Hand-over after Tuesday's visit to a navigated spine theatre.

They drill pedicles along a planned line, and an assistant has to hold the drill guide still. They want a holding arm that clamps to the operating table's side rail, is positioned by hand, and then stays put. I expect 150 a year.

**What it must do (table level)**
- Carry 2 kg at 100 mm beyond the instrument mount, detachable parts included, and take 15 N on the guide's tip in any pose.
- Reach 550 mm sideways from the base's centre line, over a patient 250 mm above the rail's top. Turn through 300° on its base.
- Hold when power fails. No single electrical fault may release a joint (IEC 60601-1).
- Last 30,000 repositionings.
- Guide their drill in a 2.4 mm bore and carry four 13 mm reflective markers.
- Work under a sterile drape. The steam-sterilised guide is changed in gloves, without tools.

**What it meets**
- Side rails 25 × 10 mm and 28.6 × 9.5 mm, with 20 mm free behind them.
- Under the table is an upright 25 × 10 mm bar that we may hold on to. Its near face is 320 to 420 mm inboard of the rail's outer face, and it reaches 260 mm below the rail's top.
- Their 24 V, 150 W medical supply.

**Limits**
- 16 kg complete. One nurse mounts it, so it mustn't fall before it is tightened.
- The base, with its plug, stands out 170 mm at most from the rail's outer face; the surgeon's legs are there.
- A patient's arm may lie beside it: no moving parts open toward the table up to 200 mm above the rail.

**Money and shop**
- Works cost €9,000. Tooling €25,000 in all.
- We are a precision machining shop with two fitters, so no long hand-fitting.

**Design reasoning**

**Where the shoulder goes**

The patient is the first obstacle. If the first hinge sits at rail height, the arm must climb 250 mm beside the patient before it reaches across. Horizontal links on vertical axes would keep gravity off the joints, but they need a lift for height. I choose a short column with a hinge on top. The thickest thing on a level arm is an elbow cap, 51 mm from the axis, so the shoulder must stand at least 301 mm above the rail. I put it 280 mm above the base's swivel, which is 338 mm above the rail's top.

From there I use 300 mm to the elbow, 250 mm to the wrist and 93 mm to the mount's face: 643 mm of reach. Six joints would place and aim the guide. A seventh lets the elbow swing aside for the camera while the guide keeps its line. So four swivels alternate with three hinges.

**What each joint must hold**

The guide's tip lies 368 mm from the wrist, so at full stretch it is 918 mm from the shoulder.

- Shoulder: I estimate 33 N m of gravity with the rated load. The push adds 15 × 0.918 = 13.8 N m, 47 in all.
- Elbow and upper-arm swivel: about 5 N m of arm weight, 2 × 9.81 × 0.443 = 8.7 of load and 15 × 0.618 = 9.3 of push, 23 N m in all.
- Wrist and forearm swivel: about 0.5 N m of arm weight, 2 × 9.81 × 0.193 = 3.8 of load and 15 × 0.368 = 5.5 of push, about 10 N m in all.
- Base swivel: 13.8 N m from a level push.

Motors would put a motor, gear and drive into seven joints, against a €9,000 works cost, for an arm that a hand moves anyway. I fit brakes alone. Permanent magnets shut them and current opens them, so a power cut locks the arm.

A flat brake is too weak. At Ø63 its poles have 1,506 mm² and pull 0.78 × 1,506 = 1,175 N. With friction of 0.25 at 30 mm radius that holds 8.8 N m. A 20° cone divides by sin 20° and gives 25.8. The friction stays below tan 20° = 0.36, so the cone lets go.

I use this Ø63 brake, rated 25 N m, four times: two at the shoulder (50 against 47) and two at the elbow (50 against 23). A single one at the elbow would have 2 N m to spare, and 2 kg on top of the module, together with the push, would slip it at full stretch. The upper-arm swivel carries the same 23 N m and has room for one brake only, so I ask 1.5 × 23 = 34.5 N m of it. Ø71 fits its Ø80 root: poles of 2,261 mm² pull 1,764 N, which at 34 mm radius and on the same cone hold 44 N m. I rate it 40. It covers the place of the hub's screws, so six countersunk M3 screws hold the hub from outside, through 4 mm of tube. At 36 mm radius, 40 N m put 185 N on each.

The base gets Ø78 and 32 N m. The wrist has two Ø45 brakes of 8 N m, the tip swivel one. The forearm swivel is awkward: one Ø45 would slip at 10 N m, and Ø63 doesn't fit a Ø60 root. Ø53 fits and is rated 17.5, but it too covers the place of the hub's screws. Here a ring nut, M57 × 1, reaches past the brake and clamps the hub, with 1.5 mm of tube left over the thread.

**Lifting the arm by hand**

On paper the brakes could just hold the shoulder unaided, but a surgeon couldn't comfortably lift 33 N m. A counterweight 150 mm behind the hinge would weigh 12 kg to give 17.6 N m, which ends the 16 kg limit. Two 180 N gas traction springs pull on lugs 50 mm from the axis. With the arm level their lever is 49 mm: 2 × 180 × 0.049 = 17.6 N m. The empty arm needs about 33 − 14.6 = 18.4, so at full stretch it all but floats, with about 1 N left to lift at the mount, or 24 N with the rated 2 kg on it; folded, the springs lift it and the hand holds against them. The springs lengthen by 55 mm, within their 70 mm stroke. If both fail, the brakes need 47 of their 50 N m. With the weight only estimated, that isn't proof that they hold: the arm must be weighed and the brakes measured before release.

**Bodies and bearings**

Column, upper arm and forearm are 6061 aluminium tubes, turned and then milled for details. The column is Ø58 with a 49 mm bore; 47 N m gives about 5.5 MPa at its socket and some 20 at the edge of a screw hole, so stiffness sets the wall. Hinge bodies, side rings and yokes are milled. Shafts and axles are 42CrMo4, hollow for the cables.

Each swivel is a cartridge with two angular-contact bearings back to back. At the base their centres are 15.2 mm apart, so 47 N m puts about 3 kN on each, counted between centres. The forearm swivel's smaller ones, 11.2 mm apart, get about 2 kN from 23 N m. I must confirm both against the supplier's static ratings. Each hinge has a sealed bearing on either side of its body. Dowels carry the brakes' armatures, so a locked joint has no play there.

At 150 a year, bar and tube need no dies. The tooling money goes into one injection mould, for the shield, and simple press moulds for the silicone grips. The shield closes the table side to 210 mm above the swivel.

**Hanging on the rail**

A fixed hook hangs on the rail by itself; a jaw then rises on an M12 × 1.5 screw. To pass over the rail the jaw must open by the hook's 8 mm plus the 4 mm that its ridge rises behind the rail, and 3.6 mm more for the taller rail. That is 15.6 of the 16 mm travel. About 5 N m on the hand wheel gives 5 / (0.2 × 0.012) = 2.1 kN.

When the arm reaches away from the table, its 47 N m grow by about 10, because the whole weight hangs 67 mm off the rail's middle. That would put 57 / 0.025 = 2,280 N on a couple across the rail's height. A brace to the upright bar, 215 mm below the rail's middle, brings it down to 265 N. It slides ±60 mm, so it meets a bar 310 to 430 mm inboard. Its eye sits on the end of the clamp screw: 265 N × 58 mm is 15.4 N m, or 91 MPa in Ø12 steel, and about half as much again at the cross hole of its thrust collar. Doubled for the hole's notch, that is about 270 MPa, against a yield of 750 for the quenched and tempered steel.

The brace's length must hold these 265 N by friction alone. An M5 hand screw gets 1 N m from the fingers, which gives 1 kN and at a friction of 0.15 holds 150 N between tube and bar, or 300 N at best, if its head grips the tube as well. I therefore clamp it with a flat M8 lever: 5 N m on its 60 mm arm gives 3.1 kN, which holds 470 N between tube and bar.

**Cables that aren't twisted**

A cable that bears half a degree of twist per millimetre needs 340 mm to turn 170° either way, and the whole upper arm is 300 mm long. So from the shoulder on, every core crosses its joint in a flat spiral, like a clock spring, under each hinge cap or on the end of each swivel's shaft. The joint only bends it. The base has room for a slack turn. Dogged washers and pins stop every arm joint before its cable is wound up.

Silicone grips with force-sensing foils free the joints in three groups. A shorted foil looks like a hand, so a group is freed only while two separate foils of its grip are pressed: two of the three pads on a tube, or both halves of the ring. The ring's halves are in series with a 4.7 kΩ resistor, and so need no more cores than one foil. A shorted lead reads less than the resistor and frees nothing.

All ten brakes together draw 162 W, more than the supply's 150 W. The computer therefore frees two groups at most, 79 + 50 = 129 W. That leaves 21 W for itself, the nodes and the lights, which need about 11. Each brake has a switch in both leads, and the stop button cuts their supply without software.

**Through the drape**

The instrument module latches onto an arrow-shaped key, drawn home by a sprung 7° wedge. The drape hangs on a ring at its nose. The steel holder goes in through that ring, and a second wedge draws it onto a cross pin. A button frees it. The guide has a 2.4 mm bore, a trocar and a frame with four markers.

**Building it**

The arm is built from the mount toward the shoulder. Each hinge is closed and plugged in while its boards lie open, then slides into the next tube and takes six screws. The clamp's chassis carries the base's boards and comes out from below for service. Cartridges are built aside; a shim picked from a set gives each brake its gap, so the fitters needn't scrape anything.

**Check**

Reach is met at 643 mm against 550. With the arm level and an elbow cap downward, 287 mm stays clear above the rail, against 250. Base turn is met at 340° against 300°. The complete arm is estimated at 14.6 kg, a length of rail included; the 13.7 kg without it keep within 16. The base stands out 62 + 86 = 148 mm with its angled plug, of 170 allowed. The 25 mm rail, the room behind the rails (8 of 20 mm), the bar's range and its depth (235 of 260 mm) are met. The taller rail leaves only 0.4 mm of jaw opening: the tolerances must be added up, and the chassis's window cut deeper if they use that up. With the arm upright it hangs before it is tightened; left level over the table it would fall, as its 18.4 N m outweigh the 13.7 × 9.81 × 0.067 = 9.0 on the other side, without the rail's 0.9 kg. So the demand that it mustn't fall is missed. The shield covers column and gas springs toward the table to about 266 mm above the rail, which meets the 200 asked. With two groups freed the arm draws about 140 of the supply's 150 W; the brakes' powers are estimates, so they must be measured on samples before I can say that it suffices. Drape, drill, markers and glove change are provided for; the markers are ABS, which doesn't stand steam, so they are unscrewed first, and new ones from a sterile pack go on afterwards.

The 2 kg and 15 N are met on paper by the brakes, not yet by the bearings, and to be tested, together with the lever that clamps the brace's length, 470 N against 265. The shoulder has the thinnest margin, 47 of 50 N m if both springs fail; with them its brakes hold 47 − 17.6 = 29 N m. The cone brakes are made to order and must be proved on samples. Holding without power follows from the magnets; a shorted grip foil frees nothing by itself, as its group waits for a second foil; all other faults are to be tested. So are the 30,000 repositionings, starting with the tip's spiral, which bends most sharply. Volume suits the processes chosen. Works cost and tooling are not yet costed against €9,000 and €25,000, nor are the fitters' hours on the cables counted; both must be done before release; leaving out motors, using four brakes of one size and moulding only one cover serve them.

Next, as the model that follows lacks it and it holds up the release: a sprung catch that snaps behind the lower edge of either rail and holds the hung arm in any pose. With the arm level it must bear (18.4 − 9.0) / 0.025 = 380 N, and up to (33 − 9.0) / 0.025 = 960 N with module and instrument on. Its place beside the moving jaw, its reach for both rail heights and the way the nurse frees it are still to be worked out.

design.py (build123d, millimetres) builds the pieces and their assembly, and ends with product, the parts list, where each made piece names the folder of its shop programs. Its other words: bodies: what moves as one, the first standing still; joins: how the copies of a body hold; joints: a tree, each at 0 in the pose drawn; stops: copies that meet at the end of a range; loops: pins that close a linkage; couples: gears, screws, belts and cables; springs: their two ends; cables: drawn only; order: each copy with the way it comes from, and how far; show: about six seconds of the product at work; stands: false if it is held, hung or bolted down; mounted: what a wall, door or bench holds; yearly: how many are made in a year; spec: the ratings, loads, sizes and flows of such a product; drives: what moves each axis; tools: tool points with their payload; tolerances: datums, sizes and fits that matter, by piece. Part 1 of 5:

FILE: design.py
"""Table-mounted surgical holding arm: seven braked joints that are moved by hand, a rail clamp, and a passive drill guide module."""
import math
from collections import defaultdict
from dataclasses import dataclass, replace
from functools import cache

from build123d import *


# ---------------------------------------------------------------- axes and links
BASE_HEIGHT = 306  # seam of J1 above the underside of the knob
COLUMN_LENGTH, UPPER_LENGTH, FORE_LENGTH = 280, 300, 250  # J1 to J2, J2 to J4, J4 to J6
POSE = dict(j1=-16, j2=-58, j3=-4, j4=-66, j5=99, j6=-75, j7=-16)  # from the arm straight up
SWIVEL_RANGE = 170

# ---------------------------------------------------------------- fits and seams
SLIP, SEAT, PRESS, PIN_FIT, BOND = 0.05, 0.01, 0.03, 0.02, 0.1  # on diameters: sliding, k5 and N7 at a bearing, pressed, under a pin, bonded
AXLE_PRESS, LEAD = 0.05, 0.4  # steel axle in aluminium; lead-in chamfer
LIGHT_WIDTH, SEAM_GAP, DRUM_GAP = 1.2, 0.4, 0.6
SEAM_LIP = 2  # of each light ring, inside the piece across the seam
LED_RECESS, LED_BOARD, LED_HOLE, LED_WIRES = 3, 1, 4.5, 1.45
SINK = 0.3  # countersunk heads lie this far under a round skin
PITCH = {2.5: 0.45, 3: 0.5, 4: 0.7, 5: 0.8, 6: 1.0, 8: 1.25}
CLEAR = {2.5: 2.9, 3: 3.4, 4: 4.5, 5: 5.5, 6: 6.6, 8: 9}
HEAD = {2.5: 4.5, 3: 5.5, 4: 7, 5: 8.5, 6: 10, 8: 13}  # ISO 4762
HEAD_ROOM = {2.5: 5.2, 3: 6.2, 4: 7.6, 5: 9.2, 6: 11, 8: 14}
KEY = {2.5: 2, 3: 2.5, 4: 3, 5: 4, 6: 5, 8: 6}


@dataclass(frozen=True)
class Size:
    """One frame size of joint; z runs from the seam toward the bearings."""
    name: str
    shaft: float
    bore: float
    bearing: float  # outside diameter
    series: str
    brake: float  # outside diameter
    brake_length: float
    armature: float
    cone: float  # length of the brake's cone
    torque: float
    watts: float
    magnet_r: float  # circle of the magnet's screws
    magnet_screw: float
    magnet_screw_length: float
    magnet_grip: float  # under their heads
    dowel: float
    dowel_r: float
    flange_r: float
    pilot_r: float  # of a swivel shaft's flange, in its seat
    flange_top: float
    flange_screw: float
    flange_screw_r: float
    encoder: float  # outside diameter
    encoder_width: float
    span: float  # between a swivel's bearings; 0.2 stays free on the shaft, so that the locknut sets their preload
    stop_r: float
    stop_pin: float
    stop_pin_length: float
    washer: float
    tab: float  # of the stop washer
    nut: float
    nut_height: float
    led_r: float  # outside radius of the LED board
    hub_r: float
    hub_flange_r: float
    hub_flange: float
    hub_screw_r: float
    loop_r: float = 0  # where a service loop starts on the shaft's end
    loop_bend: float = 0  # of its way there
    core_hole: float = 0  # in the cable bush; the cores are bedded in it
    variant: str = ""  # name of a joint's own brake and hub
    magnet_angles: tuple = (30, 150, 210, 330)
    relief: tuple = (2, 1)  # width and depth, round the armature's back
    ring_nut: float = 0  # its thread, where the brake leaves no room for the hub's screws; a dowel then stands on their circle
    skin_r: float = 0  # of the tube, where sunk screws hold the hub from outside instead

    brake_name = property(lambda s: s.variant or s.name)
    hub_face = property(lambda s: s.flange_top + s.brake_length)
    hub_length = property(lambda s: 2 * BEARING_WIDTH + s.span)
    hub_end = property(lambda s: s.hub_face + s.hub_length)
    shaft_end = property(lambda s: s.hub_end + SHIM + s.washer + s.nut_height)
    flange_bottom = property(lambda s: -LIGHT_WIDTH / 2 - FLANGE_SUNK)
    sleeve = property(lambda s: s.shaft + 4)
    recess_r = property(lambda s: s.led_r + 0.2)
    led_inner_r = property(lambda s: s.flange_r + 0.4)
    led_circle = property(lambda s: s.recess_r - 2.9)
    encoder_z = property(lambda s: s.hub_end - BEARING_WIDTH - 0.2 - s.encoder_width / 2)
    guard_r = property(lambda s: s.stop_r + 0.7)  # inner side of the leads' guard, outside the dog's circle
    guard_top = property(lambda s: s.hub_end + SHIM + s.washer + 0.5)
    tube_r = property(lambda s: max(s.hub_r + 0.4, s.guard_r + GUARD + 0.2))  # of the bore round the hub


BEARING_WIDTH, SHIM, STOP_MARGIN, NUT_PITCH = 7, 0.5, 10, 1
FLANGE_SUNK, AXLE_COLLAR, COLLAR_RISE = 5.5, 1.5, 1.25
BUSH_FLANGE, CABLE_SLEEVE_LENGTH, SLEEVE_WALL, YOKE_SLEEVE, GUARD, GUARD_WALL, GUARD_LENGTH = 0.5, 12, 0.3, 6, 3, 0.3, 9  # what guards the cables
FLANGE_ANGLES = (60, 120, 240, 300)
# Flat brakes of these diameters would hold a third of what the arm needs, so the magnet draws a lined cone shut: torque = friction x pull x radius / sin(CONE_ANGLE).
# The poles pull with 0.78 N/mm2 (1.4 T) and the lining has 0.25, which is under tan(CONE_ANGLE), so that the cone lets go. Powers are estimates
CONE_ANGLE, CONE_RIM, POLE_GAP, COIL_SLOT = 20, 0.8, 0.1, 2
BIG = Size("Base", shaft=45, bore=34, bearing=58, series="809", brake=78, brake_length=19.5, armature=5.5, cone=4, torque=32, watts=22,
           magnet_r=34, magnet_screw=3, magnet_screw_length=16, magnet_grip=9.5, dowel=5, dowel_r=29.5,
           flange_r=36, pilot_r=36, flange_top=2, flange_screw=5, flange_screw_r=29.5, encoder=55, encoder_width=8, span=8.2,
           stop_r=34, stop_pin=5, stop_pin_length=16, washer=3, tab=8, nut=54, nut_height=5, led_r=44, hub_r=38.5, hub_flange_r=46, hub_flange=8, hub_screw_r=0)
LARGE = Size("Large", shaft=30, bore=21, bearing=42, series="806", brake=63, brake_length=19.5, armature=5.5, cone=4, torque=25, watts=18,
             magnet_r=26, magnet_screw=3, magnet_screw_length=16, magnet_grip=9, dowel=4, dowel_r=22,
             flange_r=28.8, pilot_r=28.8, flange_top=2, flange_screw=4, flange_screw_r=21, encoder=39.5, encoder_width=6, span=12.2,
             stop_r=25.5, stop_pin=4, stop_pin_length=16, washer=3, tab=8, nut=38, nut_height=4, led_r=36.5, hub_r=30.2, hub_flange_r=37.6, hub_flange=5, hub_screw_r=34.5,
             loop_r=11.3, loop_bend=6.8, core_hole=5.2)
SMALL = Size("Small", shaft=20, bore=13, bearing=32, series="804", brake=45, brake_length=14.5, armature=4.5, cone=3, torque=8, watts=11,
             magnet_r=19.5, magnet_screw=2.5, magnet_screw_length=12, magnet_grip=7.5, dowel=3, dowel_r=16,
             flange_r=21.8, pilot_r=20, flange_top=1.5, flange_screw=3, flange_screw_r=14.5, encoder=29.5, encoder_width=4, span=4.2,
             stop_r=19, stop_pin=3, stop_pin_length=12, washer=2, tab=6, nut=27, nut_height=3.5, led_r=27.6, hub_r=21.5, hub_flange_r=27.7, hub_flange=3.5, hub_screw_r=25.2,
             loop_r=8, loop_bend=3.9, core_hole=4.2)
# J3 and J5 are a large and a small swivel with brakes that fill the roots of their tubes
UPPER_SWIVEL = replace(LARGE, variant="Upper", brake=71, torque=40, watts=21, magnet_angles=(30, 90, 150, 210, 270, 330), relief=(2.8, 1.1), skin_r=40, hub_flange_r=36, hub_flange=6)
FOREARM = replace(SMALL, variant="Forearm", brake=53, torque=17.5, watts=14, magnet_angles=(30, 90, 150, 210, 270, 330), relief=(2.6, 1.6), ring_nut=57, hub_flange_r=27.95, hub_screw_r=25.4)
RING_NUT_START, RING_NUT_THREAD, RING_NUT_SPARE = LIGHT_WIDTH / 2 + SEAM_LIP + SEAM_GAP, 6, 2  # from the seam; its thread's length, and how much further the tube's goes
RING_NUT_WALL, RING_NUT_ROOM, RING_NUT_NOTCH, RING_NUT_NOTCHES, HUB_DOWEL_LENGTH = 1, 0.35, (4, 1.5), 6, 8


@dataclass(frozen=True)
class Spiral:
    """A service loop: flat bands of cores, wound like a clock spring on the end of a shaft, so that the joint bends them and doesn't twist them."""
    turns: float  # at mid travel
    length: float  # along its inner side
    floor_r: float  # it ends just outside
    exit: float  # the angle in the housing at which it ends
    room: float  # its height, from the floor to the cap, the port plate or the reel's cover
    window: float = 0  # in the core of a reel; none where a cap or plate covers the loop

    floor = property(lambda p: REEL_WALL if p.window else NUT_GAP + BUSH_FLANGE)
    holder = property(lambda p: "cable reel" if p.window else "cable bush")


REEL_WALL, REEL_WINDOW_ANGLE, BUSH_CUP, BUSH_WEB, NUT_GAP, NUT_ROOM = 1.5, -55, 3, 2, 0.3, 0.4
BAND_BEND, LOOP_ENTRY, LOOP_ROOM = 4.6, 150, 0.3  # from the shaft's bore into the loop's plane; degrees from there to the first turn; round the floor
LARGE_HINGE_LOOP = Spiral(turns=2.25, length=265, floor_r=25.8, exit=-25, room=3.6)
SMALL_HINGE_LOOP = Spiral(turns=2.25, length=196, floor_r=19.3, exit=-30, room=3.1)
UPPER_LOOP = Spiral(turns=3, length=336, floor_r=24, exit=150, room=5.5, window=13)
FORE_LOOP = Spiral(turns=3, length=268, floor_r=19.3, exit=145, room=5.5, window=10)
PORT_LOOP = replace(SMALL_HINGE_LOOP, turns=2.5, length=215, exit=115, room=2.8)


@dataclass(frozen=True)
class Drum:
    """The body of a hinge and its caps; the hinge's axis is x, the neck points down."""
    name: str
    size: Size
    r: float
    ring_face: float  # inner face of the side rings, from the middle
    cap_seam: float
    cap_end: float
    cap_end_r: float
    cap_spigot_r: float
    cap_spigot: float
    web: float  # half its thickness
    room: float  # radius round the brakes
    neck_r: float
    neck: float  # from the axis to the tube's end
    spigot: float  # diameter
    spigot_length: float
    waist_back: float
    waist_inner: float
    cable_sleeve: float  # bore
    key: float  # width and height of the axle's parallel key, DIN 6885 A
    key_length: float
    keyseat: float  # its depth in the axle
    keyway: float  # its depth in the web
    loop: Spiral  # under each cap

    half = property(lambda d: d.ring_face - LIGHT_WIDTH - SEAM_GAP)
    boss_face = property(lambda d: d.web + d.size.brake_length)
    washer_seat = property(lambda d: d.boss_face + BEARING_WIDTH + d.size.encoder_width)
    ring_floor = property(lambda d: d.washer_seat - 0.5)
    axle_end = property(lambda d: d.washer_seat + d.size.washer + d.size.nut_height)
    neck_end = property(lambda d: d.neck + d.spigot_length)
    key_floor = property(lambda d: d.size.shaft / 2 - d.keyseat)
    key_roof = property(lambda d: d.size.shaft / 2 + d.keyway)


LARGE_DRUM = Drum("Large", LARGE, r=38, ring_face=28, cap_seam=38, cap_end=51, cap_end_r=32.5, cap_spigot_r=33, cap_spigot=6, web=5.5, room=34,
                  neck_r=29, neck=53, spigot=50, spigot_length=16, waist_back=24, waist_inner=15, cable_sleeve=8, key=5, key_length=10, keyseat=3, keyway=2.3, loop=LARGE_HINGE_LOOP)
SMALL_DRUM = Drum("Small", SMALL, r=29, ring_face=21, cap_seam=29.5, cap_end=41, cap_end_r=25.5, cap_spigot_r=24.6, cap_spigot=5.5, web=4.5, room=25.2,
                  neck_r=25, neck=44, spigot=43, spigot_length=14, waist_back=17, waist_inner=14, cable_sleeve=7, key=3, key_length=8, keyseat=1.8, keyway=1.4, loop=SMALL_HINGE_LOOP)
TUBE_SCREW_DROP, CAP_SCREW_ANGLES, CAP_SCREW_RISE, CAP_WALL = 5, (55, 125, 235, 305), 3.5, 1.6
NECK_BORE, LOOM_SLOT, WAIST_FILLET, KEYSEAT_ROOM = 14, (37, 8), 5.2, 0.2
SEAL_ROOM, SEAL_SEAT, SEAL_LEAD, SEAL_LEAD_ANGLE = 0.8, 1.4, 0.6, 20  # the O-ring's seat in a cap, and its lead-in


@dataclass(frozen=True)
class Hinge:
    """Side rings and yoke of one hinge, and the swivel that stands on the yoke."""
    name: str
    drum: Drum
    swivel: Size
    swivel_loop: Spiral
    low: float
    high: float
    seam: float  # from the hinge's axis to the swivel's light ring
    yoke_r: float
    saddle: float  # half the width of the yoke where it rides over the drum
    ear_half: float
    ear_top: float
    ear_screw: float
    ear_screw_y: float
    ear_screw_z: float
    ear_screw_length: float = 16
    lug: bool = False

    face = property(lambda h: h.seam - LIGHT_WIDTH / 2)
    cable_z = property(lambda h: h.ear_top - 5)


SHOULDER = Hinge("Shoulder", LARGE_DRUM, UPPER_SWIVEL, UPPER_LOOP, -90, 90, seam=60, yoke_r=40, saddle=25.5, ear_half=20.5, ear_top=52, ear_screw=5, ear_screw_y=14, ear_screw_z=45, lug=True)
ELBOW = Hinge("Elbow", LARGE_DRUM, FOREARM, FORE_LOOP, -120, 105, seam=56, yoke_r=30, saddle=17.5, ear_half=17, ear_top=50, ear_screw=4, ear_screw_y=11.5, ear_screw_z=43.5)
WRIST = Hinge("Wrist", SMALL_DRUM, SMALL, PORT_LOOP, -100, 100, seam=46, yoke_r=30, saddle=17, ear_half=15.5, ear_top=41, ear_screw=4, ear_screw_y=10.3, ear_screw_z=35.5, ear_screw_length=12)
EAR_CORNER, EAR_ROOT, EAR_LEAD, YOKE_GRIP, YOKE_SCREW_LENGTH, CABLE_SLOT = 5.2, 3.2, 0.5, 4, 10, 6.4
ARMATURE_ROOM, DOWEL_SLOT = 0.2, 1  # round the shaft, as the dowels centre an armature; the second dowel's room along its slot
EAR_DOWEL, EAR_DOWEL_LENGTH, EAR_DOWEL_SUNK = {4: 5.5, 5: 6.5}, 5.5, 2  # hollow, round each ear screw

# ---------------------------------------------------------------- tubes and grips
FOOT_R, FOOT_RIM, FOOT_CONE, LED_WAY = 50, 8, 38, 9.5
UPPER_ROOT, UPPER_CONE, FORE_ROOT, FORE_CONE, TUBE_BLEND = 45, 70, 35, 57, 15  # from the swivel's seam
LARGE_BORE, SMALL_BORE = 49, 42
PAD_ANGLES, PAD_PROUD, FOIL = (90, 210, 330), 2.6, 0.3
UPPER_PAD = dict(start=131, end=237, width=23, floor=26.1)  # from the hinge below
FORE_PAD = dict(start=114, end=197, width=19, floor=22.6)
GRIP_START, GRIP_END, GRIP_SEAT_R, GRIP_R = 62, 83, 29, 31.8  # from the wrist's axis
GRIP_BASE_R, CUSHION_GAP, RING_FOIL, RING_FOIL_SPAN, RING_LEAD = 30.4, 3.2, 18, 178, (165, 71)  # the ring has three cushions, on two half foils

# ---------------------------------------------------------------- gas springs
LUG_R, LUG_END, LUG_FLANK, LUG_FACES = 50, 7.5, 26, (30, 37)
SPRING_X, SPRING_PIVOT, SPRING_SEAT = 43, 30, 29.5
SPRING_BODY, SPRING_BODY_LENGTH, SPRING_ROD, SPRING_ROD_LENGTH = 18, 157, 6, 100
EYE, EYE_BORE, EYE_WIDTH, EYE_SHANK = 14, 8, 8, 16

# ---------------------------------------------------------------- base, below the seam of J1
BASE_R, BASE_BORE, BASE_BOTTOM, BASE_BAND, BASE_BACK = 50, 90, -224, -84, 46.5
HUB_SCREW_Z, HUB_SKIRT, COLLAR_TOP, COLLAR_BOTTOM, COLLAR_R, COLLAR_ANGLES = -18, 11, -8, -28, 53.5, (55, 125)
COLLAR_NOTCH = 51.5  # floor of the two notches that part the collar's cushions
PANEL_TOP, PANEL_BOTTOM, PANEL_WIDTH, PANEL_CORNER, PANEL_FLOOR, PANEL_BACK, PANEL_LEDGE = -50, -184, 60, 13, -36, -33, -38.5
PANEL_DEVICES = {  # x, z, thread, depth behind the panel's face
    "Stop button": (0, -80, 16, 28), "On-off button": (0, -110, 19, 20), "Data socket": (0, -142, 19, 20), "Earth pin": (13, -166, 8, 12), "Power inlet": (-11, -167, 12, 17)}
FLOOR_TOP, FLOOR_BOTTOM, FLOOR_SCREW_Z, FLOOR_ANGLES = -212, -228, -217.5, (90, 210, 330)
CHASSIS_HALF, CHASSIS_FRONT, CHASSIS_BACK, CHASSIS_TOP, CHASSIS_WALL = 26, -12, 32, -92, 5
WINDOW_TOP, WINDOW_BOTTOM, BRIDGE, BOARD_BOSS = -100, -164, 10, 3
GUIDE_PIN, GUIDE_PIN_X, GUIDE_PIN_Y, GUIDE_PIN_LENGTH, LEG_X, LEG_Y = 8, 12, 21, 80, 21.5, (-3, 23)
CARRIAGE_TOP, CARRIAGE_BOTTOM, CARRIAGE_NUT, CARRIAGE_HALF, CARRIAGE_BACK = -104, -148, 20, 19, 34
JAW_TRAVEL = CARRIAGE_BOTTOM - WINDOW_BOTTOM
SPINDLE, SPINDLE_PITCH, SPINDLE_TOP, SPINDLE_THREAD, SPINDLE_END = 12, 1.5, -124, 42, -301.5  # left-handed, so that the wheel tightens clockwise
BRACE_PITCH, BRACE_THREAD = 1, 10.5  # right-handed, for the blue knob
CROSS_PIN, COLLAR_PIN_Z, WHEEL_PIN_Z = 4, -204, -268
WHEEL_R, WHEEL_TOP, WHEEL_BOTTOM, WHEEL_HUB, WHEEL_FLUTES, KNOB_FLUTES = 42, -229, -256, 26, 30, 8
BRACE_TOP, BRACE, BRACE_LENGTH, BRACE_TUBE, BRACE_TUBE_START, BRACE_TUBE_END, BRACE_BOLT_Y = -277, 16, 290, 20, 169, 420, 275
BRACE_WALL, BRACE_TRAVEL, CLAW_SPIGOT, CLAW_WALL, CLAW_MOUTH = 1.5, 60, 25, 9, 14
BRACE_LEVER, BRACE_LEVER_LENGTH, BRACE_LEVER_ARM = 8, 16, 60  # its thread, the thread's length, and the arm
RAIL_Y, RAIL_TOP, RAIL_HEIGHT, RAIL_WIDTH, RAIL_ENDS, RAIL_POSTS = 62, -58, 25, 10, (-322, 78), (-281, -115)  # European side rail, 25 x 10
JAW_HALF, JAW_BACK, JAW_TOP, JAW_SCREW_X, JAW_SCREW_Z = 38, 80, -42, 11, (-49, -72)
HOOK_SLOPE, HOOK_DEPTH = 2.5, 8
TONGUE_HALF, TONGUE_TOP, TONGUE_BOTTOM, TONGUE_SCREW_Z = 12, -106, -139, (-114, -130)
TONGUE_SCREW, TONGUE_GRIP = 8, 13
SLEEVE_R, SLEEVE_TOP, SLEEVE_BOTTOM, SLEEVE_SLOT, SLEEVE_SLOT_BOTTOM = 61, -30, -240, 41, -216
SLEEVE_SCREW_Z, SLEEVE_SCREW_SEAT = -190, 5.8
SHIELD_R, SHIELD_TOP, SHIELD_CONE, SHIELD_WALL, SHIELD_EDGE, SKIRT_EDGE, SKIRT_BOTTOM = 73, 210, 36, 3, -13, -5, -125
SLEEVE_BORE_R, SKIRT_CORNER, LIP, LIP_ROOT, LIP_SCREW = BASE_R + 0.4, 10.2, 4, 40, (32, 71)
DENT_R, DENT_DEPTH, DENT_ANGLE, DENT_Z = 25, 1.1, 21, -105
DRAFT, LIP_DRAFT = 1, 0.6

# ---------------------------------------------------------------- boards
BOARD, NODE_WIDTH, NODE_LENGTH, NODE_HOLES, SUPPLY_SOCKET, GRIP_SOCKET = 1.6, 26, 72, 42, 4.2, -6.8
POWER_WIDTH, POWER_LENGTH, POWER_HOLES, POWER_AT, PLUG_PEG = 40, 104, (28, 94), (10, -152), 4.6
POWER_PLUGS = {"computer": -36, "inlet": -22, "on-off": -2, "stop": 15, "arm": 32}  # along the front edge
BASE_NODE_AT, COMPUTER_AT, COMPUTER_HOLES, EARTH_STUD = (10, -122), (10, -191), 32, (21.5, -184)
GROMMET, TRUNK_PLUG = (5, 9, 12), (11, 7, 24)  # bore, groove, flanges; plug and socket, mated
CLIP_X, CLIP_Z, CLIP_REACH, CLIP_STRAP, CLIP_BORES = 22, -96, 7.5, 0.8, {1: 3.2, -1: 4.8}
CARRIER_SHEET, CARRIER_GAP, CARRIER_LENGTH, CARRIER_WIDTH, CARRIER_SCREW_X, CARRIER_NODE, STANDOFF = 1.5, 14, 76, 28, 10.5, 43, 4

# ---------------------------------------------------------------- port, module and instrument, from the wrist's axis
PORT_FACE, PORT_FLOOR, PORT_STEP, PORT_R = 93, 89.8, 87, 28.5
PORT_PILOT_R, PORT_PILOT, PORT_SCREW_LENGTH, PORT_DOWEL, PORT_DOWEL_LENGTH, PORT_DOWEL_ANGLE = 27.7, 2, 25, 2.5, 6, 30
KEY_TOP, KEY_BEVEL, KEY_OUTLINE = 110, 3.5, ((24, 4), (-1, 18), (-4, 18), (-4, 12.5), (-16, 10))
KEY_SCREW_AT, KEY_SCREW_R, KEY_SCREW_SEAT = -4, 7.5, 4.1
KEY_BARB, KEY_RAMP, KEY_PLAY, KEY_DOWELS = KEY_OUTLINE[2][0], 4, 0.03, (-4, 14)
CONTACT_R, CONTACT_HEIGHT, CONTACT_SPAN, CONTACT_ANGLES = (21, 27.6), 3, 36, (112, 150, 210, 248)
MODULE_REAR, MODULE_SEAM, MODULE_R, MODULE_FRONT, CORE_R, CORE_TOP, STEM_R, STEM_TOP = 84, 100.5, 37, 189, 33.8, 114, 14, 184.5
CORE_SCREW_R, CORE_ANGLES, SHELL_SCREW_R, SHELL_SCREW_SEAT = 29.8, (40, 100, 158, 202, 260, 320), 10.2, 2.6
# Module and holder are each drawn home by a sprung wedge. It slides on two faces, and so locks itself from a friction of 0.06
WEDGE, WEDGE_CUT, WEDGE_SPARE = 7, 6, 0.8  # degrees; length of the cut that makes it; travel that is left for tolerance and wear
LATCH, LATCH_TRAVEL, LATCH_BACK, LATCH_TAB, LATCH_SPRING, LATCH_SPRING_Y = 3, 3, -20, 39.5, 11, 4.6
LUG_TIP, LUG_INNER, LATCH_WEDGE = KEY_BARB + 2.2, 13.9, KEY_BARB - 0.8
CATCH, CATCH_Z, CATCH_EDGE, CATCH_WEDGE, CATCH_RAMP, CATCH_END, CATCH_TRAVEL = 16, 148, 4.2, 7.5, 3, 13, 2.6
CATCH_COLLAR, CATCH_COLLAR_X, CATCH_PEG, CATCH_SEAT, CATCH_SPRING = 24, (-31.3, -29.8), 6, -11, 19
PADDLE, THUMB_REST = dict(start=98, end=126, width=22, r=41), dict(start=108, end=128, width=18, r=39.5)
BUTTON = dict(start=138, end=158, width=12, seat=-CATCH_COLLAR_X[0], top=40.5)
NOSE_TOP, CONE_TOP, ARM, ARM_START, ARM_APEX, ARM_BEND, ARM_BEND_R, ARM_END = 193, 197, 12, 120, 203, 32, 20, 77
ARM_PIN, ARM_PIN_Z, ARM_VEE, ARM_LEAD = 5, 121, 30, 0.5  # the vee's half angle
GUIDE_TUBE_TOP, KNOB_THREAD, KNOB_PITCH, KNOB_RELIEF = 22, 10, 1, 1.6
NECK, NECK_START, GUIDE_AT, THUMB_AT, NECK_SCREW, NECK_SCREW_PROUD = 17, 57, 96, 70, 6, 1.5  # along the bent arm
HOLDER, HOLDER_TOP, HOLDER_BOTTOM, NOZZLE, NOZZLE_END, RINSE_HOLES = 24, 8, -26, 11.5, -42, (-4, -15)  # along the guide
CLAMP_SCREW, CLAMP_Z, CLAMP_FLAT = 5, -10, 3.9
GUIDE, GUIDE_TAPER, GUIDE_BODY, GUIDE_BODY_TOP, GUIDE_KNOB, GUIDE_TOP, GUIDE_FLUTES, FLUTE_LENGTH = 9, -97, 19, 36, 17, 52, 12, 9
DRILL_TUBE, DRILL_BORE, DRILL_TUBE_TIP, TOOTH = 5, 2.4, -148, 1.5
TROCAR, TROCAR_TIP, TROCAR_POINT, TROCAR_SHANK, TROCAR_SHANK_LENGTH = 2.3, -153, 4, 2, 8
KNOB_END = GUIDE_BODY_TOP - KNOB_RELIEF - KNOB_THREAD
POST, POST_Z, POST_TURN, POST_END, FRAME, FRAME_ARM = 9.5, 14.5, 30, 39, 4, 5
FRAME_CROSS, FRAME_TIPS, SPHERE, SPHERE_RISE, STUD_RELIEF = (0, 47), ((0, 87), (37, 73), (0, -18), (-47, 24)), 13, 10, 1.1

UP, DOWN = (Align.CENTER, Align.CENTER, Align.MIN), (Align.CENTER, Align.CENTER, Align.MAX)


# ================================================================ features
def outline(points, plane=Plane.XY):
    """A closed outline. A third number breaks that corner: positive a chamfer, negative a radius."""
    corners = [p[:2] for p in points]
    if sum(a[0] * b[1] - b[0] * a[1] for a, b in zip(corners, corners[1:] + corners[:1])) < 0:
        corners.reverse()
    with BuildSketch(plane) as sketch:
        Polygon(*corners, align=None)
        for u, v, size in (p for p in points if len(p) == 3):
            corner = sketch.vertices().sort_by_distance((u, v, 0))[0]
            chamfer(corner, size) if size > 0 else fillet(corner, -size)
    return sketch.sketch


def mirrored(points):
    """Both halves of an outline that is symmetric about its first axis."""
    return [*points, *((p[0], -p[1], *p[2:]) for p in reversed(points))]


def turn(points, mode=Mode.ADD):
    """Revolves a profile of (radius, z) about z."""
    revolve(outline(points, Plane.XZ), Axis.Z, mode=mode)


def ring(bore, outside, z0, z1, edge=0.3):
    turn([(bore / 2, z0, edge), (outside / 2, z0, edge), (outside / 2, z1, edge), (bore / 2, z1, edge)] if edge else
         [(bore / 2, z0), (outside / 2, z0), (outside / 2, z1), (bore / 2, z1)])


def polar(r, angle, z=0.0):
    return r * math.cos(math.radians(angle)), r * math.sin(math.radians(angle)), z


def circle(r, angles, z, down=False):
    """Places on a circle, on a face that looks up or down."""
    return [Pos(*polar(r, a, z)) * Rot(180 * down, 0, 0) for a in angles]


def radial(r, angles, z):
    """Places on a round skin, looking outward."""
    return [Rot(0, 0, a) * Pos(r, 0, z) * Rot(0, 90, 0) for a in angles]


def facing(at, way):
    return Plane(origin=at, z_dir=way).location


def even(count, start=0):
    return [start + 360 * k / count for k in range(count)]


def drill(places, d, depth, point=False):
    with Locations(*places):
        Cylinder(d / 2, depth, align=DOWN, mode=Mode.SUBTRACT)
    if point:
        with Locations(*(p * Pos(0, 0, -depth) for p in places)):
            Cone(0, d / 2, 0.3 * d, align=DOWN, mode=Mode.SUBTRACT)


def tap(places, m, depth):
    """A blind thread, drilled two pitches deeper."""
    drill(places, m, depth)
    drill(places, round(m - PITCH[m], 2 if m <= 3 else 1), depth + 2 * PITCH[m], point=True)


def counterbore(places, m, seat, depth):
    drill(places, HEAD_ROOM[m], seat)
    drill(places, CLEAR[m], depth)


def countersink(places, m, depth, sunk=SINK):
    drill(places, CLEAR[m], depth)
    mouth = 1.12 * m + sunk
    with Locations(*places):
        Cone(1, mouth, mouth - 1, align=DOWN, mode=Mode.SUBTRACT)


def pocket(plane, at, length, width, corner, depth):
    """A rounded pocket that goes into the plane from its front."""
    with BuildSketch(plane) as sketch:
        with Locations(at):
            RectangleRounded(length, width, corner)
    extrude(sketch.sketch, -depth, mode=Mode.SUBTRACT)


def flutes(r, count, d, depth, top, length, start=0):
    drill(circle(r + d / 2 - depth, even(count, start), top), d, length)


def cushion_gap(plane, width, depth):
    """Parts two raised cushions, and rounds their ends; the plane's x runs along the band."""
    with BuildSketch(plane) as gap:
        Rectangle(width + CUSHION_GAP, width + 6)
        with GridLocations(2 * width + CUSHION_GAP, 0, 2, 1):
            SlotOverall(2 * width, width, mode=Mode.SUBTRACT)
    return extrude(gap.sketch, depth, mode=Mode.PRIVATE)


def rise(length, angle):
    return length * math.tan(math.radians(angle))


def from_front(y):
    return Plane.XZ.offset(-y)


def from_back(y):
    return Plane(origin=(0, y, 0), x_dir=(-1, 0, 0), z_dir=(0, 1, 0))


# ================================================================ standard parts
@cache
def cap_screw(m, length):
    with BuildPart() as screw:
        turn([(0, -length), (m / 2, -length, 0.1 * m), (m / 2, 0), (HEAD[m] / 2, 0), (HEAD[m] / 2, m, 0.08 * m), (0, m)])
        extrude(Plane.XY.offset(m) * hexagon(KEY[m]), -0.55 * m, mode=Mode.SUBTRACT)
    return screw.part


@cache
def sunk_screw(m, length):
    with BuildPart() as screw:
        turn([(0, -length), (m / 2, -length, 0.1 * m), (m / 2, -0.62 * m), (1.12 * m, 0), (0, 0)])
        extrude(hexagon(0.62 * m), -0.44 * m, mode=Mode.SUBTRACT)
    return screw.part


@cache
def button_screw(m, length):
    with BuildPart() as screw:
        turn([(0, -length), (m / 2, -length, 0.1 * m), (m / 2, 0), (0.95 * m, 0), (0.95 * m, 0.1 * m), (0.75 * m, 0.36 * m), (0.4 * m, 0.55 * m), (0, 0.55 * m)])
        extrude(Plane.XY.offset(0.55 * m) * hexagon(0.6 * m), -0.35 * m, mode=Mode.SUBTRACT)
    return screw.part


@cache
def set_screw(m, length):
    with BuildPart() as screw:
        turn([(0, -length), (m / 2, -length, 0.12 * m), (m / 2, 0), (0, 0)])
        extrude(hexagon(m / 2), -0.39 * length, mode=Mode.SUBTRACT)
    return screw.part


@cache
def dowel(d, length):
    with BuildPart() as pin:
        turn([(0, 0), (d / 2, 0, d / 10), (d / 2, length, d / 10), (0, length)])
    return pin.part


@cache
def parallel_key(width, length):
    with BuildPart() as key:
        with BuildSketch():
            SlotOverall(length, width)
        extrude(amount=width)
        chamfer(key.edges().filter_by(Plane.XY), 0.2)
    return key.part


@cache
def nut(m, flats, height):
    with BuildPart() as part:
        extrude(hexagon(flats), height)
        Cylinder(m / 2, height, align=UP, mode=Mode.SUBTRACT)
    return part.part


@cache
def plain_ring(bore, outside, height, edge=0.3):
    with BuildPart() as part:
        ring(bore, outside, 0, height, edge)
    return part.part


@cache
def o_ring(bore, cord):
    with BuildPart() as part:
        Torus((bore + cord) / 2, cord / 2)
    return part.part


def hexagon(flats):
    with BuildSketch() as sketch:
        RegularPolygon(flats / 2, 6, major_radius=False)
    return sketch.sketch


# ================================================================ what every joint has
@cache
def bearing_inner(s):
    return plain_ring(s.shaft, s.shaft + 3.8, BEARING_WIDTH)


@cache
def bearing_outer(s):
    inner, race, outer = s.shaft / 2 + 1.95, s.bearing / 2 - 1.8, s.bearing / 2
    with BuildPart() as part:  # balls and seals are one solid with it
        turn([(inner, 0.3), (race, 0.3), (race, 0), (outer, 0, 0.3), (outer, BEARING_WIDTH, 0.3), (race, BEARING_WIDTH), (race, BEARING_WIDTH - 0.3), (inner, BEARING_WIDTH - 0.3)])
    return part.part


@cache
def brake_magnet(s):
    """Magnet body with its potted coil between two equal poles, and the lined cone round them; z = 0 is the back of the armature."""
    bore, outer, face, end = s.shaft / 2 + 1.8, s.brake / 2, s.armature + POLE_GAP, s.armature + s.cone
    pole, race = outer - CONE_RIM - rise(s.cone - POLE_GAP, CONE_ANGLE), s.bearing / 2 - 1.8
    inner, middle = (round(math.hypot(bore, pole) / math.sqrt(2), 1) + side * COIL_SLOT / 2 for side in (-1, 1))
    with BuildPart() as part:
        turn([(bore, face), (inner, face), (inner, face + 0.8), (middle, face + 0.8), (middle, face), (pole, face), (outer - CONE_RIM, end), (outer - CONE_RIM, end + 0.5), (outer, end + 0.5),
              (outer, s.brake_length, 0.5), (race, s.brake_length), (race, s.brake_length - SHIM - 0.3), (bore, s.brake_length - SHIM - 0.3)])
        drill(circle(s.magnet_r, s.magnet_angles, s.brake_length), s.magnet_screw, s.magnet_screw_length - s.magnet_grip + 1.5)
    return part.part


@cache
def brake_armature(s):
    """Armature with its hollow cone, flat spring and flanged hub. The hub is pressed onto two dowels, so that the locked joint has no play;
    the second stands in a radial slot, which takes up their distance. A shim behind the sleeve sets the gap."""
    bore, neck, outer, end = (s.shaft + ARMATURE_ROOM) / 2, s.shaft / 2 + 1.5, s.brake / 2, s.armature + s.cone
    back, rim = outer - s.relief[0], s.relief[1]
    with BuildPart() as part:
        turn([(bore, AXLE_COLLAR + 0.2, 0.3), (neck, AXLE_COLLAR + 0.2), (neck, 0), (back, 0), (back, rim), (outer, rim), (outer, end), (outer - CONE_RIM, end),
              (outer - CONE_RIM - rise(s.cone, CONE_ANGLE), s.armature), (neck, s.armature), (neck, s.brake_length - SHIM), (bore, s.brake_length - SHIM, 0.3)])
        hole, slot = dowel_places(s, 0, down=True)
        drill([hole], s.dowel - PIN_FIT, s.armature - 1.5)
        with BuildSketch(slot):
            SlotOverall(s.dowel + DOWEL_SLOT, s.dowel - PIN_FIT, rotation=90)
        extrude(amount=1.5 - s.armature, mode=Mode.SUBTRACT)
    return part.part


def dowel_places(s, z, down=False):
    return circle(s.dowel_r, (90, 270), z, down)


@cache
def encoder_rotor(s):
    return plain_ring(s.shaft + SLIP, s.sleeve - 0.2, s.encoder_width)


@cache
def encoder_stator(s):
    with BuildPart() as part:
        ring(s.sleeve + 0.6, s.encoder, 0.5, s.encoder_width - 0.6)
    return part.part


@cache
def locknut(s):
    with BuildPart() as part:
        ring(s.shaft, s.nut, 0, s.nut_height)
        with PolarLocations(s.nut / 2, 4, 45):
            Box(3, 4, s.nut_height, align=UP, mode=Mode.SUBTRACT)
    return part.part


def dog_half(s):
    return round(s.stop_r * math.sin(math.radians(STOP_MARGIN)) - s.stop_pin / 2 - 0.03, 2)


@cache
def stop_washer(s):
    """Its tab lies in the shaft's slot, its short dog meets the stop pins."""
    with BuildPart() as part:
        with BuildSketch():
            Circle(s.stop_r - s.stop_pin / 2 - 0.5)
            Rectangle(s.stop_r + 0.3, 2 * dog_half(s), align=(Align.MAX, Align.CENTER))
            Circle(s.shaft / 2 + 0.15, mode=Mode.SUBTRACT)
            with Locations((-s.bore / 2 - 0.5, 0)):
                Rectangle(s.shaft / 2 - s.bore / 2 + 1, s.tab, align=(Align.MAX, Align.CENTER))
        extrude(amount=s.washer)
    return part.part


def key_slot(s, end, depth):
    with Locations((-s.bore / 2 + 2, 0, end)):
        Box(s.shaft / 2 - s.bore / 2 + 3, s.tab + 0.3, depth, align=(Align.MAX, Align.CENTER, Align.MAX), mode=Mode.SUBTRACT)


@cache
def cable_bush(s):
    """Rounds the mouth of a hollow shaft and covers its slot, where the cables sweep round."""
    bore, seat, rim = s.bore / 2 - 1, (s.bore - BOND) / 2, s.shaft / 2 - 0.8
    with BuildPart() as part:
        turn([(bore, -4, 0.4), (seat, -4, 0.3), (seat, 0), (rim, 0), (rim, BUSH_FLANGE), (bore, BUSH_FLANGE, -1.2)])
    return part.part


def loop_entry(s):
    """The middle of the bend that leads into a service loop; the bands come along y."""
    return Pos(s.loop_r - s.loop_bend, 0, 0) * Rot(0, 0, -LOOP_ENTRY)


def core_hole(s):
    """On the back of a bush, off its axis; x runs across the bands."""
    return loop_entry(s) * Pos(s.loop_bend + s.core_hole / 2 - 0.5, -BAND_BEND, -BUSH_CUP - BUSH_WEB)


def bush_cup(s):
    """The start of a profile: the cup in a shaft's mouth, and the shoulder on its end, which holds the floor clear of the locknut."""
    seat, rim, bottom = (s.bore - BOND) / 2, s.shaft / 2 - 0.8, -BUSH_CUP - BUSH_WEB
    return [(s.bore / 2 - 1, -BUSH_CUP), (0, -BUSH_CUP), (0, bottom), (seat, bottom, LEAD), (seat, 0), (rim, 0), (rim, NUT_GAP)]


@cache
def loop_bush(s, loop):
    """Holds a service loop's inner end. Its flange is the loop's floor, and keeps it off the locknut and the stop."""
    recess, rim = s.nut / 2 + NUT_ROOM, loop.floor - REEL_WALL
    with BuildPart() as part:
        turn([*bush_cup(s), (recess, NUT_GAP), (recess, rim), (loop.floor_r, rim), (loop.floor_r, loop.floor, -0.5), (s.bore / 2 - 1, loop.floor, -1.2)])
        drill([core_hole(s) * Rot(180, 0, 0)], s.core_hole, BUSH_WEB)
    return part.part


@cache
def cable_reel(s, loop):
    """Holds a service loop's inner end, and guides it between floor and cover. The bands leave its core by a window."""
    bore, roof = s.bore / 2 - 1, loop.floor + loop.room
    core, top = bore + REEL_WALL, roof + REEL_WALL
    with BuildPart() as part:
        turn([*bush_cup(s), (loop.floor_r, NUT_GAP), (loop.floor_r, loop.floor), (core, loop.floor), (core, roof), (loop.floor_r, roof), (loop.floor_r, top, -0.5), (bore, top)])
        drill([core_hole(s) * Rot(180, 0, 0)], s.core_hole, BUSH_WEB)
        drill(circle(s.bore / 2, [REEL_WINDOW_ANGLE], top), loop.window, top - loop.floor)
    return part.part


def sleeve_hole(bore):
    return round(bore + 2 * SLEEVE_WALL + BOND, 1)


def sleeve_mouth(s, bore):
    """From a shaft's axis to the end of the sleeve that lines a cross hole."""
    return round(math.sqrt(s.bore ** 2 - sleeve_hole(bore) ** 2) / 2 - 0.3, 1)


def cable_sleeve(bore):
    return plain_ring(bore, bore + 2 * SLEEVE_WALL, CABLE_SLEEVE_LENGTH, 0)


@cache
def led_board(s):
    with BuildPart() as part:
        ring(2 * s.led_inner_r, 2 * s.led_r, 0, LED_BOARD, edge=0)
    return part.part


@cache
def light_ring(s, r, mouth):
    """Its rim shows in the seam, its skirt holds the LED board down, and its lip reaches into the mouth of the next piece as a labyrinth."""
    skirt, foot, lip = s.recess_r - BOND / 2, LED_BOARD - LED_RECESS, mouth - SEAM_GAP
    inner = min(skirt - 3.5, lip - 1)
    with BuildPart() as part:
        turn([(skirt - 1, foot), (skirt, foot, 0.3), (skirt, 0), (r, 0), (r, LIGHT_WIDTH), (lip, LIGHT_WIDTH), (lip, LIGHT_WIDTH + SEAM_LIP), (inner, LIGHT_WIDTH + SEAM_LIP), (inner, 0), (skirt - 1, 0)])
    return part.part


# ================================================================ swivels
def flange_screws(s, z, down=False):
    return circle(s.flange_screw_r, FLANGE_ANGLES, z, down)


@cache
def swivel_shaft(s):
    seat, thread, bore = (s.shaft + SEAT) / 2, s.hub_end + SHIM, s.bore / 2
    with BuildPart() as part:
        turn([(bore, s.flange_bottom, 1), (s.pilot_r - SLIP / 2, s.flange_bottom, LEAD), (s.pilot_r - SLIP / 2, s.flange_top, LEAD), (seat, s.flange_top),
              (seat, thread - 1), (s.shaft / 2, thread), (s.shaft / 2, s.shaft_end, 0.7), (bore, s.shaft_end, LEAD)])
        thickness = s.flange_top - s.flange_bottom
        drill(dowel_places(s, s.flange_top), s.dowel - PIN_FIT, thickness)
        if s is BIG:  # the column has the threads
            counterbore(flange_screws(s, s.flange_top), s.flange_screw, s.flange_screw + 0.2, thickness)
        else:
            drill(flange_screws(s, s.flange_top), s.flange_screw, thickness)
        key_slot(s, s.shaft_end, s.shaft_end - thread + 0.2)
    return part.part


def hub_screws(s, z, down=False):
    return circle(s.hub_screw_r, even(6), z, down)


def hub_dowel(s, z, down=False):
    return circle(s.hub_screw_r, [0], z, down)


def skin_screws(s, r, seam=0.0):
    return radial(r, even(6), seam + s.hub_face + s.hub_flange / 2)

@cache
def swivel_hub(s):
    """Carries both bearings, the encoder's stator and the brake's magnet."""
    seat, middle, flange, top = (s.bearing - SEAT) / 2, (s.encoder + BOND) / 2, s.hub_flange_r - (SLIP if s is BIG else SLIP / 2), s.hub_face + s.hub_flange
    skirt = [(s.brake / 2 + 1.5, s.hub_face), (s.brake / 2 + 1.5, HUB_SKIRT), (flange, HUB_SKIRT, LEAD)] if s is BIG else [(flange, s.hub_face, LEAD)]
    with BuildPart() as part:
        turn([(seat, s.hub_face, LEAD), *skirt, (flange, top, LEAD), (s.hub_r, top), (s.hub_r, s.hub_end, LEAD), (seat, s.hub_end, LEAD), (seat, s.hub_end - BEARING_WIDTH),
              (middle, s.hub_end - BEARING_WIDTH), (middle, s.hub_face + BEARING_WIDTH), (seat, s.hub_face + BEARING_WIDTH)])
        end, deep = Plane.XY.offset(s.hub_end), s.hub_length - s.magnet_grip
        for angle in s.magnet_angles:  # open slots for the heads
            pocket(end.rotated((0, 0, angle)), (s.magnet_r + 3, 0), HEAD_ROOM[s.magnet_screw] + 6, HEAD_ROOM[s.magnet_screw], HEAD_ROOM[s.magnet_screw] / 2 - 0.01, deep)
        drill(circle(s.magnet_r, s.magnet_angles, s.hub_end), CLEAR[s.magnet_screw], s.hub_length)
        # way for the leads: an outer groove that takes their guard, a hole to the brake, and a hole and an inner groove to the encoder
        pocket(Plane(origin=(-s.hub_r, 0, s.hub_end), x_dir=(0, 0, 1), z_dir=(-1, 0, 0)), (0, 0), 2 * (s.hub_end - top - 1), GUARD + BOND, GUARD / 2 + 0.04, s.hub_r - s.guard_r)
        drill(circle(s.magnet_r, [180], s.hub_face, down=True), 2.8, s.hub_flange + 4, point=True)
        drill(radial(s.guard_r, [180], s.encoder_z), 2.2, s.guard_r - middle + 0.5)
        drill(circle(seat - 2.2, [180], s.hub_end), 4.2, s.hub_end - s.encoder_z + 1.3)
        drill(circle(s.stop_r, [0], s.hub_end), s.stop_pin - PIN_FIT, s.stop_pin_length - s.washer - SHIM + 1, point=True)
        if s is BIG:
            drill(radial(s.hub_flange_r, even(6), -HUB_SCREW_Z), 4, 6.5)
        elif s.skin_r:
            tap(skin_screws(s, s.hub_flange_r), 3, 5)
        elif s.ring_nut:
            drill(hub_dowel(s, top), s.dowel - PIN_FIT, s.hub_flange)
        else:
            drill(hub_screws(s, top), CLEAR[s.magnet_screw], s.hub_flange)
    return part.part


@cache
def make_forearm_ring_nut():
    """Reaches past J5's brake, and clamps the hub's flange on the tube's shoulder. A castellated tube spanner draws it to 30 N m, with threadlocker."""
    s, (width, depth) = FOREARM, RING_NUT_NOTCH
    bore, crest, thread_end = s.brake / 2 + RING_NUT_ROOM, s.ring_nut / 2, RING_NUT_START + RING_NUT_THREAD
    sleeve = bore + RING_NUT_WALL
    with BuildPart() as part:
        turn([(bore, RING_NUT_START), (crest, RING_NUT_START, 0.6), (crest, thread_end), (sleeve, thread_end + crest - sleeve), (sleeve, s.hub_face, 0.2), (bore, s.hub_face)])
        with Locations((0, 0, RING_NUT_START)), PolarLocations(crest, RING_NUT_NOTCHES):
            Box(2 * width, width, depth, align=UP, mode=Mode.SUBTRACT)
    return part.part


@cache
def make_lead_guard():
    """Leads brake's and encoder's leads past the stop's dog."""
    with BuildPart() as part:
        with BuildSketch():
            Rectangle(GUARD, GUARD)
            Rectangle(GUARD - 2 * GUARD_WALL, GUARD - 2 * GUARD_WALL, mode=Mode.SUBTRACT)
        extrude(amount=GUARD_LENGTH)
    return part.part


# ================================================================ hinges
def neck_screws(r, z):
    return radial(r, even(6), z - TUBE_SCREW_DROP)


def carrier_screws(z):
    return circle(CARRIER_SCREW_X, (0, 180), z, down=True)


@cache
def hinge_body(d):
    s, wide = d.size, d.neck_r + 1
    with BuildPart() as part:
        with BuildSketch(Plane.YZ) as side:  # the drum and its waist, scooped on the inner side
            Circle(d.r)
            Polygon((-d.waist_back, 0), (-d.waist_back, -d.r - 2), (-wide, -d.neck + 1), (-wide, -d.neck), (wide, -d.neck), (wide, -d.neck + 0.3), (d.waist_inner, -d.r - 6), (d.waist_inner, 0), align=None)
            fillet(side.vertices().filter_by_position(Axis.Y, -d.neck + 3, -1), WAIST_FILLET)
        extrude(amount=wide, both=True)
        with BuildPart(mode=Mode.INTERSECT):  # flat cheeks above, a round neck below
            with Locations((0, 0, -d.r + 1)):
                Box(2 * d.half, 3 * d.r, 3 * d.r, align=UP)
                Cylinder(d.neck_r, d.neck, align=DOWN)
        for side_plane in (Plane.YZ.offset(d.half), Plane.YZ.offset(-wide)):  # room for the side rings
            with Locations(side_plane):
                Cylinder(d.r + DRUM_GAP, wide - d.half, align=UP, mode=Mode.SUBTRACT)
        turn([(0, -d.neck), ((d.spigot - SLIP) / 2, -d.neck), ((d.spigot - SLIP) / 2, -d.neck_end, LEAD), (0, -d.neck_end)])
        room = d.room
        revolve(outline([(-d.half, 0), (-d.half, room), (-d.web, room), (-d.web, s.shaft / 2 + LEAD), (-d.web + LEAD, s.shaft / 2), (d.web - LEAD, s.shaft / 2),
                         (d.web, s.shaft / 2 + LEAD), (d.web, room), (d.half, room), (d.half, 0)]), Axis.X, mode=Mode.SUBTRACT)
        Box(2 * d.web, d.key, d.key_roof, align=UP, mode=Mode.SUBTRACT)  # keyway
        drill([facing((d.web, y, 0), (1, 0, 0)) for y in (-s.dowel_r, s.dowel_r)], s.dowel - PIN_FIT, 2 * d.web)
        bottom = [facing((0, 0, -d.neck_end), (0, 0, -1))]
        drill(bottom, NECK_BORE, d.neck_end - room - 8, point=True)
        drill(bottom, sleeve_hole(d.cable_sleeve), d.neck_end)
        pocket(Plane(origin=(0, 0, -d.neck_end), x_dir=(0, 1, 0), z_dir=(0, 0, -1)), (0, 0), *LOOM_SLOT, 3.2, d.spigot_length - 1)  # the looms' way from the nodes
        tap(neck_screws(d.spigot / 2, -d.neck), 3, 6)
        tap(carrier_screws(-d.neck_end), 3, 6)
    return part.part


def keyseat(d):
    """On the floor of an axle's keyseat: z outward, x along the axle."""
    return Plane.YZ.offset(d.key_floor).location * Rot(0, 0, 90)


@cache
def hinge_axle(d):
    """Hollow, and pressed through the web up to its collar. A key clocks it, and takes the torque of the end stops. The cables come in by the cross hole, which is wider than their sleeve."""
    s = d.size
    tight, seat, thread, collar = (s.shaft + AXLE_PRESS) / 2, (s.shaft + SEAT) / 2, d.washer_seat - 2, s.shaft / 2 + COLLAR_RISE
    end = [(seat, thread - 1), (s.shaft / 2, thread), (s.shaft / 2, d.axle_end, 0.7), (s.bore / 2, d.axle_end, 0.7)]
    with BuildPart() as part:
        turn([(seat, -d.web - 1), (tight, -d.web), (tight, d.web), (collar, d.web), (collar, d.web + AXLE_COLLAR), (seat, d.web + AXLE_COLLAR), *mirrored(end)])
        drill(radial(s.shaft / 2 + 0.1, [180], 0), sleeve_hole(d.cable_sleeve) + 0.8, s.shaft / 2)
        key_slot(s, d.axle_end, d.axle_end - d.washer_seat + 0.2)
        with BuildSketch(keyseat(d)):
            SlotOverall(d.key_length + KEYSEAT_ROOM, d.key - PIN_FIT)
        extrude(amount=d.keyseat + COLLAR_RISE, mode=Mode.SUBTRACT)
    return part.part


def ear_outline(h, grow=0.0):
    """Ring and ear, seen along the hinge's axis; x points to the yoke."""
    with BuildSketch() as sketch:
        Circle(h.drum.r + grow)
        Rectangle(h.ear_top + grow, 2 * (h.ear_half + grow), align=(Align.MIN, Align.CENTER))
        corners = sketch.vertices().filter_by_position(Axis.X, 1, h.ear_top + 1).filter_by(lambda v: abs(v.Y) > 1).group_by(Axis.X)
        fillet(corners[-1], EAR_CORNER + grow)
        fillet(sketch.vertices().filter_by(lambda v: any((v.center() - c.center()).length < 0.01 for c in corners[0])), EAR_ROOT - grow)
    return sketch.sketch


def stop_angles(h):
    return 180 - h.high - STOP_MARGIN, 180 - h.low + STOP_MARGIN


def ear_screws(h, z):
    return [Pos(h.ear_screw_z, y, z) for y in (-h.ear_screw_y, h.ear_screw_y)]


@cache
def side_ring(h):
    """z runs outward from the middle of the hinge; the same piece serves both sides."""
    d, s = h.drum, h.drum.size
    seat, middle, top, inside = (s.bearing - SEAT) / 2, (s.encoder + BOND) / 2, d.cap_seam + d.cap_spigot, d.cap_spigot_r - 2
    with BuildPart() as part:
        extrude(Plane.XY.offset(d.ring_face) * ear_outline(h), d.cap_seam - d.ring_face)
        if h.lug:
            with BuildSketch(Plane.XY.offset(LUG_FACES[0])) as lug:
                nose, root = Vector(-LUG_R, 0) + Vector(*polar(LUG_END, 90 + LUG_FLANK)), Vector(*polar(26, LUG_FLANK))
                add(outline(mirrored([(nose.X + root.X, nose.Y + root.Y), (nose.X, nose.Y)])))
                with Locations((-LUG_R, 0)):
                    Circle(LUG_END)
                Circle(d.r)
                fillet(lug.vertices().filter_by(lambda v: v.X < 0 and abs(v.Y) > LUG_END), 2 * EAR_ROOT)
            extrude(amount=LUG_FACES[1] - LUG_FACES[0])
            drill([Pos(-LUG_R, 0, LUG_FACES[1])], 5, LUG_FACES[1] - LUG_FACES[0])
        turn([(0, d.boss_face), (s.flange_r, d.boss_face), (s.flange_r, d.cap_seam), (d.cap_spigot_r - SLIP / 2, d.cap_seam), (d.cap_spigot_r - SLIP / 2, top, LEAD), (0, top)])
        turn([(s.flange_r, d.ring_face), (s.recess_r, d.ring_face), (s.recess_r, d.ring_face + LED_RECESS), (s.flange_r, d.ring_face + LED_RECESS)], Mode.SUBTRACT)
        turn([(0, d.boss_face), (seat + LEAD, d.boss_face), (seat, d.boss_face + LEAD), (seat, d.boss_face + BEARING_WIDTH), (middle, d.boss_face + BEARING_WIDTH),
              (middle, d.ring_floor), (inside, d.ring_floor), (inside, top), (0, top)], Mode.SUBTRACT)
        counterbore(circle(s.magnet_r, s.magnet_angles, d.ring_floor), s.magnet_screw, d.ring_floor - d.boss_face - s.magnet_grip, d.ring_floor - d.boss_face)
        drill(circle(s.stop_r, stop_angles(h), d.ring_floor), s.stop_pin - PIN_FIT, d.ring_floor - d.boss_face)
        drill(ear_screws(h, d.cap_seam), HEAD_ROOM[h.ear_screw], h.ear_screw + 0.3)
        drill(ear_screws(h, d.cap_seam), EAR_DOWEL[h.ear_screw] - PIN_FIT, d.cap_seam - d.ring_face)
        extrude(outline([(h.ear_top - EAR_LEAD, d.ring_face), (h.ear_top, d.ring_face), (h.ear_top, d.ring_face + EAR_LEAD)], Plane.XZ), h.ear_half, both=True, mode=Mode.SUBTRACT)
        # the cables' way from the cap to the yoke: two slots that overlap, and pass under the seat of the cap's seal
        start, end = middle - 4, d.cap_spigot_r - 0.8
        pocket(Plane.XY.offset(top), ((start + end) / 2, 0), end - start, CABLE_SLOT, 3.1, top - d.ring_face - LED_RECESS - 1)
        start, end = s.magnet_r - 1.6, h.ear_top + 4 if h.yoke_r > d.cap_seam else h.cable_z + 3.2
        pocket(Plane.XY.offset(d.cap_seam - 1.2), ((start + end) / 2, 0), end - start, CABLE_SLOT, 3.1, d.cap_seam - 1.2 - d.boss_face)
    return part.part


def cap_screws(d, r):
    return radial(r, CAP_SCREW_ANGLES, d.cap_seam + CAP_SCREW_RISE)


@cache
def hinge_cap(d):
    r, top, floor = d.cap_spigot_r, d.cap_seam + d.cap_spigot + 0.3, d.cap_end - CAP_WALL
    line, seat = d.cap_end_r - 3, r + SEAL_ROOM
    with BuildPart() as part:
        turn([(seat + rise(SEAL_LEAD, SEAL_LEAD_ANGLE), d.cap_seam), (d.r - 0.3, d.cap_seam), (d.cap_end_r, d.cap_end - 0.3, -1.2), (line, d.cap_end - 0.3), (line, d.cap_end), (0, d.cap_end),
              (0, floor), (d.cap_end_r - 1.6, floor), (r, top), (r, d.cap_seam + SEAL_SEAT), (seat, d.cap_seam + SEAL_SEAT), (seat, d.cap_seam + SEAL_LEAD)])
        drill(cap_screws(d, d.r), 3, d.r - r + 0.5)
    return part.part


def yoke_screws(h):
    return flange_screws(h.swivel, h.seam + h.swivel.flange_bottom - YOKE_GRIP, down=True)


def side_frame(side):
    """On a hinge's axis: z outward, x toward the yoke."""
    return Plane(origin=(0, 0, 0), x_dir=(0, 0, 1), z_dir=(side, 0, 0)).location


@cache
def yoke(h):
    d, s = h.drum, h.swivel
    clear = d.r + DRUM_GAP
    tip, wide = math.sqrt(clear ** 2 - h.saddle ** 2), h.yoke_r + 1
    with BuildPart() as part:
        with Locations((0, 0, tip)):
            Cylinder(h.yoke_r, h.face - tip, align=UP)
        if math.hypot(d.ring_face, h.ear_half) > h.yoke_r:  # a slim yoke widens to its ears
            reach = math.hypot(d.ring_face, h.ear_half)
            touch = polar(h.yoke_r, math.degrees(math.atan2(h.ear_half, d.ring_face) + math.acos(h.yoke_r / reach)))[:2]
            extrude(outline(mirrored([(d.ring_face, h.ear_half), touch, (-touch[0], touch[1]), (-d.ring_face, h.ear_half)]), Plane.XY.offset(tip)), h.ear_top + 0.2 - tip)
        for side in (1, -1):
            extrude(outline([(side * h.saddle, tip), (side * wide, h.seam - 4.5), (side * wide, tip)], Plane.YZ), wide, both=True, mode=Mode.SUBTRACT)
            extrude(side_frame(side) * Pos(0, 0, d.ring_face) * ear_outline(h, 0.2), wide, mode=Mode.SUBTRACT)
            tap([side_frame(side) * p for p in ear_screws(h, d.ring_face)], h.ear_screw, ear_thread(h) + 1)
            drill([side_frame(side) * p for p in ear_screws(h, d.ring_face)], EAR_DOWEL[h.ear_screw] + PIN_FIT, EAR_DOWEL_SUNK)
        with Locations(Plane.YZ):
            Cylinder(clear, 2 * wide, mode=Mode.SUBTRACT)
        floor, recess = h.seam + s.flange_bottom, h.face - LED_RECESS
        turn([(0, floor), (s.pilot_r, floor), (s.pilot_r, recess - LEAD), (s.pilot_r + LEAD, recess), (s.recess_r, recess), (s.recess_r, h.face), (0, h.face)], Mode.SUBTRACT)
        drill(dowel_places(s, floor), s.dowel + PIN_FIT, 3.5, point=True)
        # ways for the cables
        drill([Pos(0, 0, floor)], s.bore, floor - h.cable_z + 2)
        drill([facing((d.ring_face, 0, h.cable_z - 0.5), (1, 0, 0))], sleeve_hole(YOKE_SLEEVE), 2 * d.ring_face)
        drill([Pos(s.led_circle, 0, recess)], LED_HOLE, recess - h.cable_z)
        seat = floor - YOKE_GRIP
        counterbore(flange_screws(s, tip, down=True), s.flange_screw, seat - tip, floor - tip)
    return part.part


def dowel_sleeve(m):
    return plain_ring(m + 0.3, EAR_DOWEL[m], EAR_DOWEL_LENGTH, 0.2)


def ear_thread(h):
    return h.ear_screw_length - (h.drum.cap_seam - h.ear_screw - 0.3 - h.drum.ring_face)
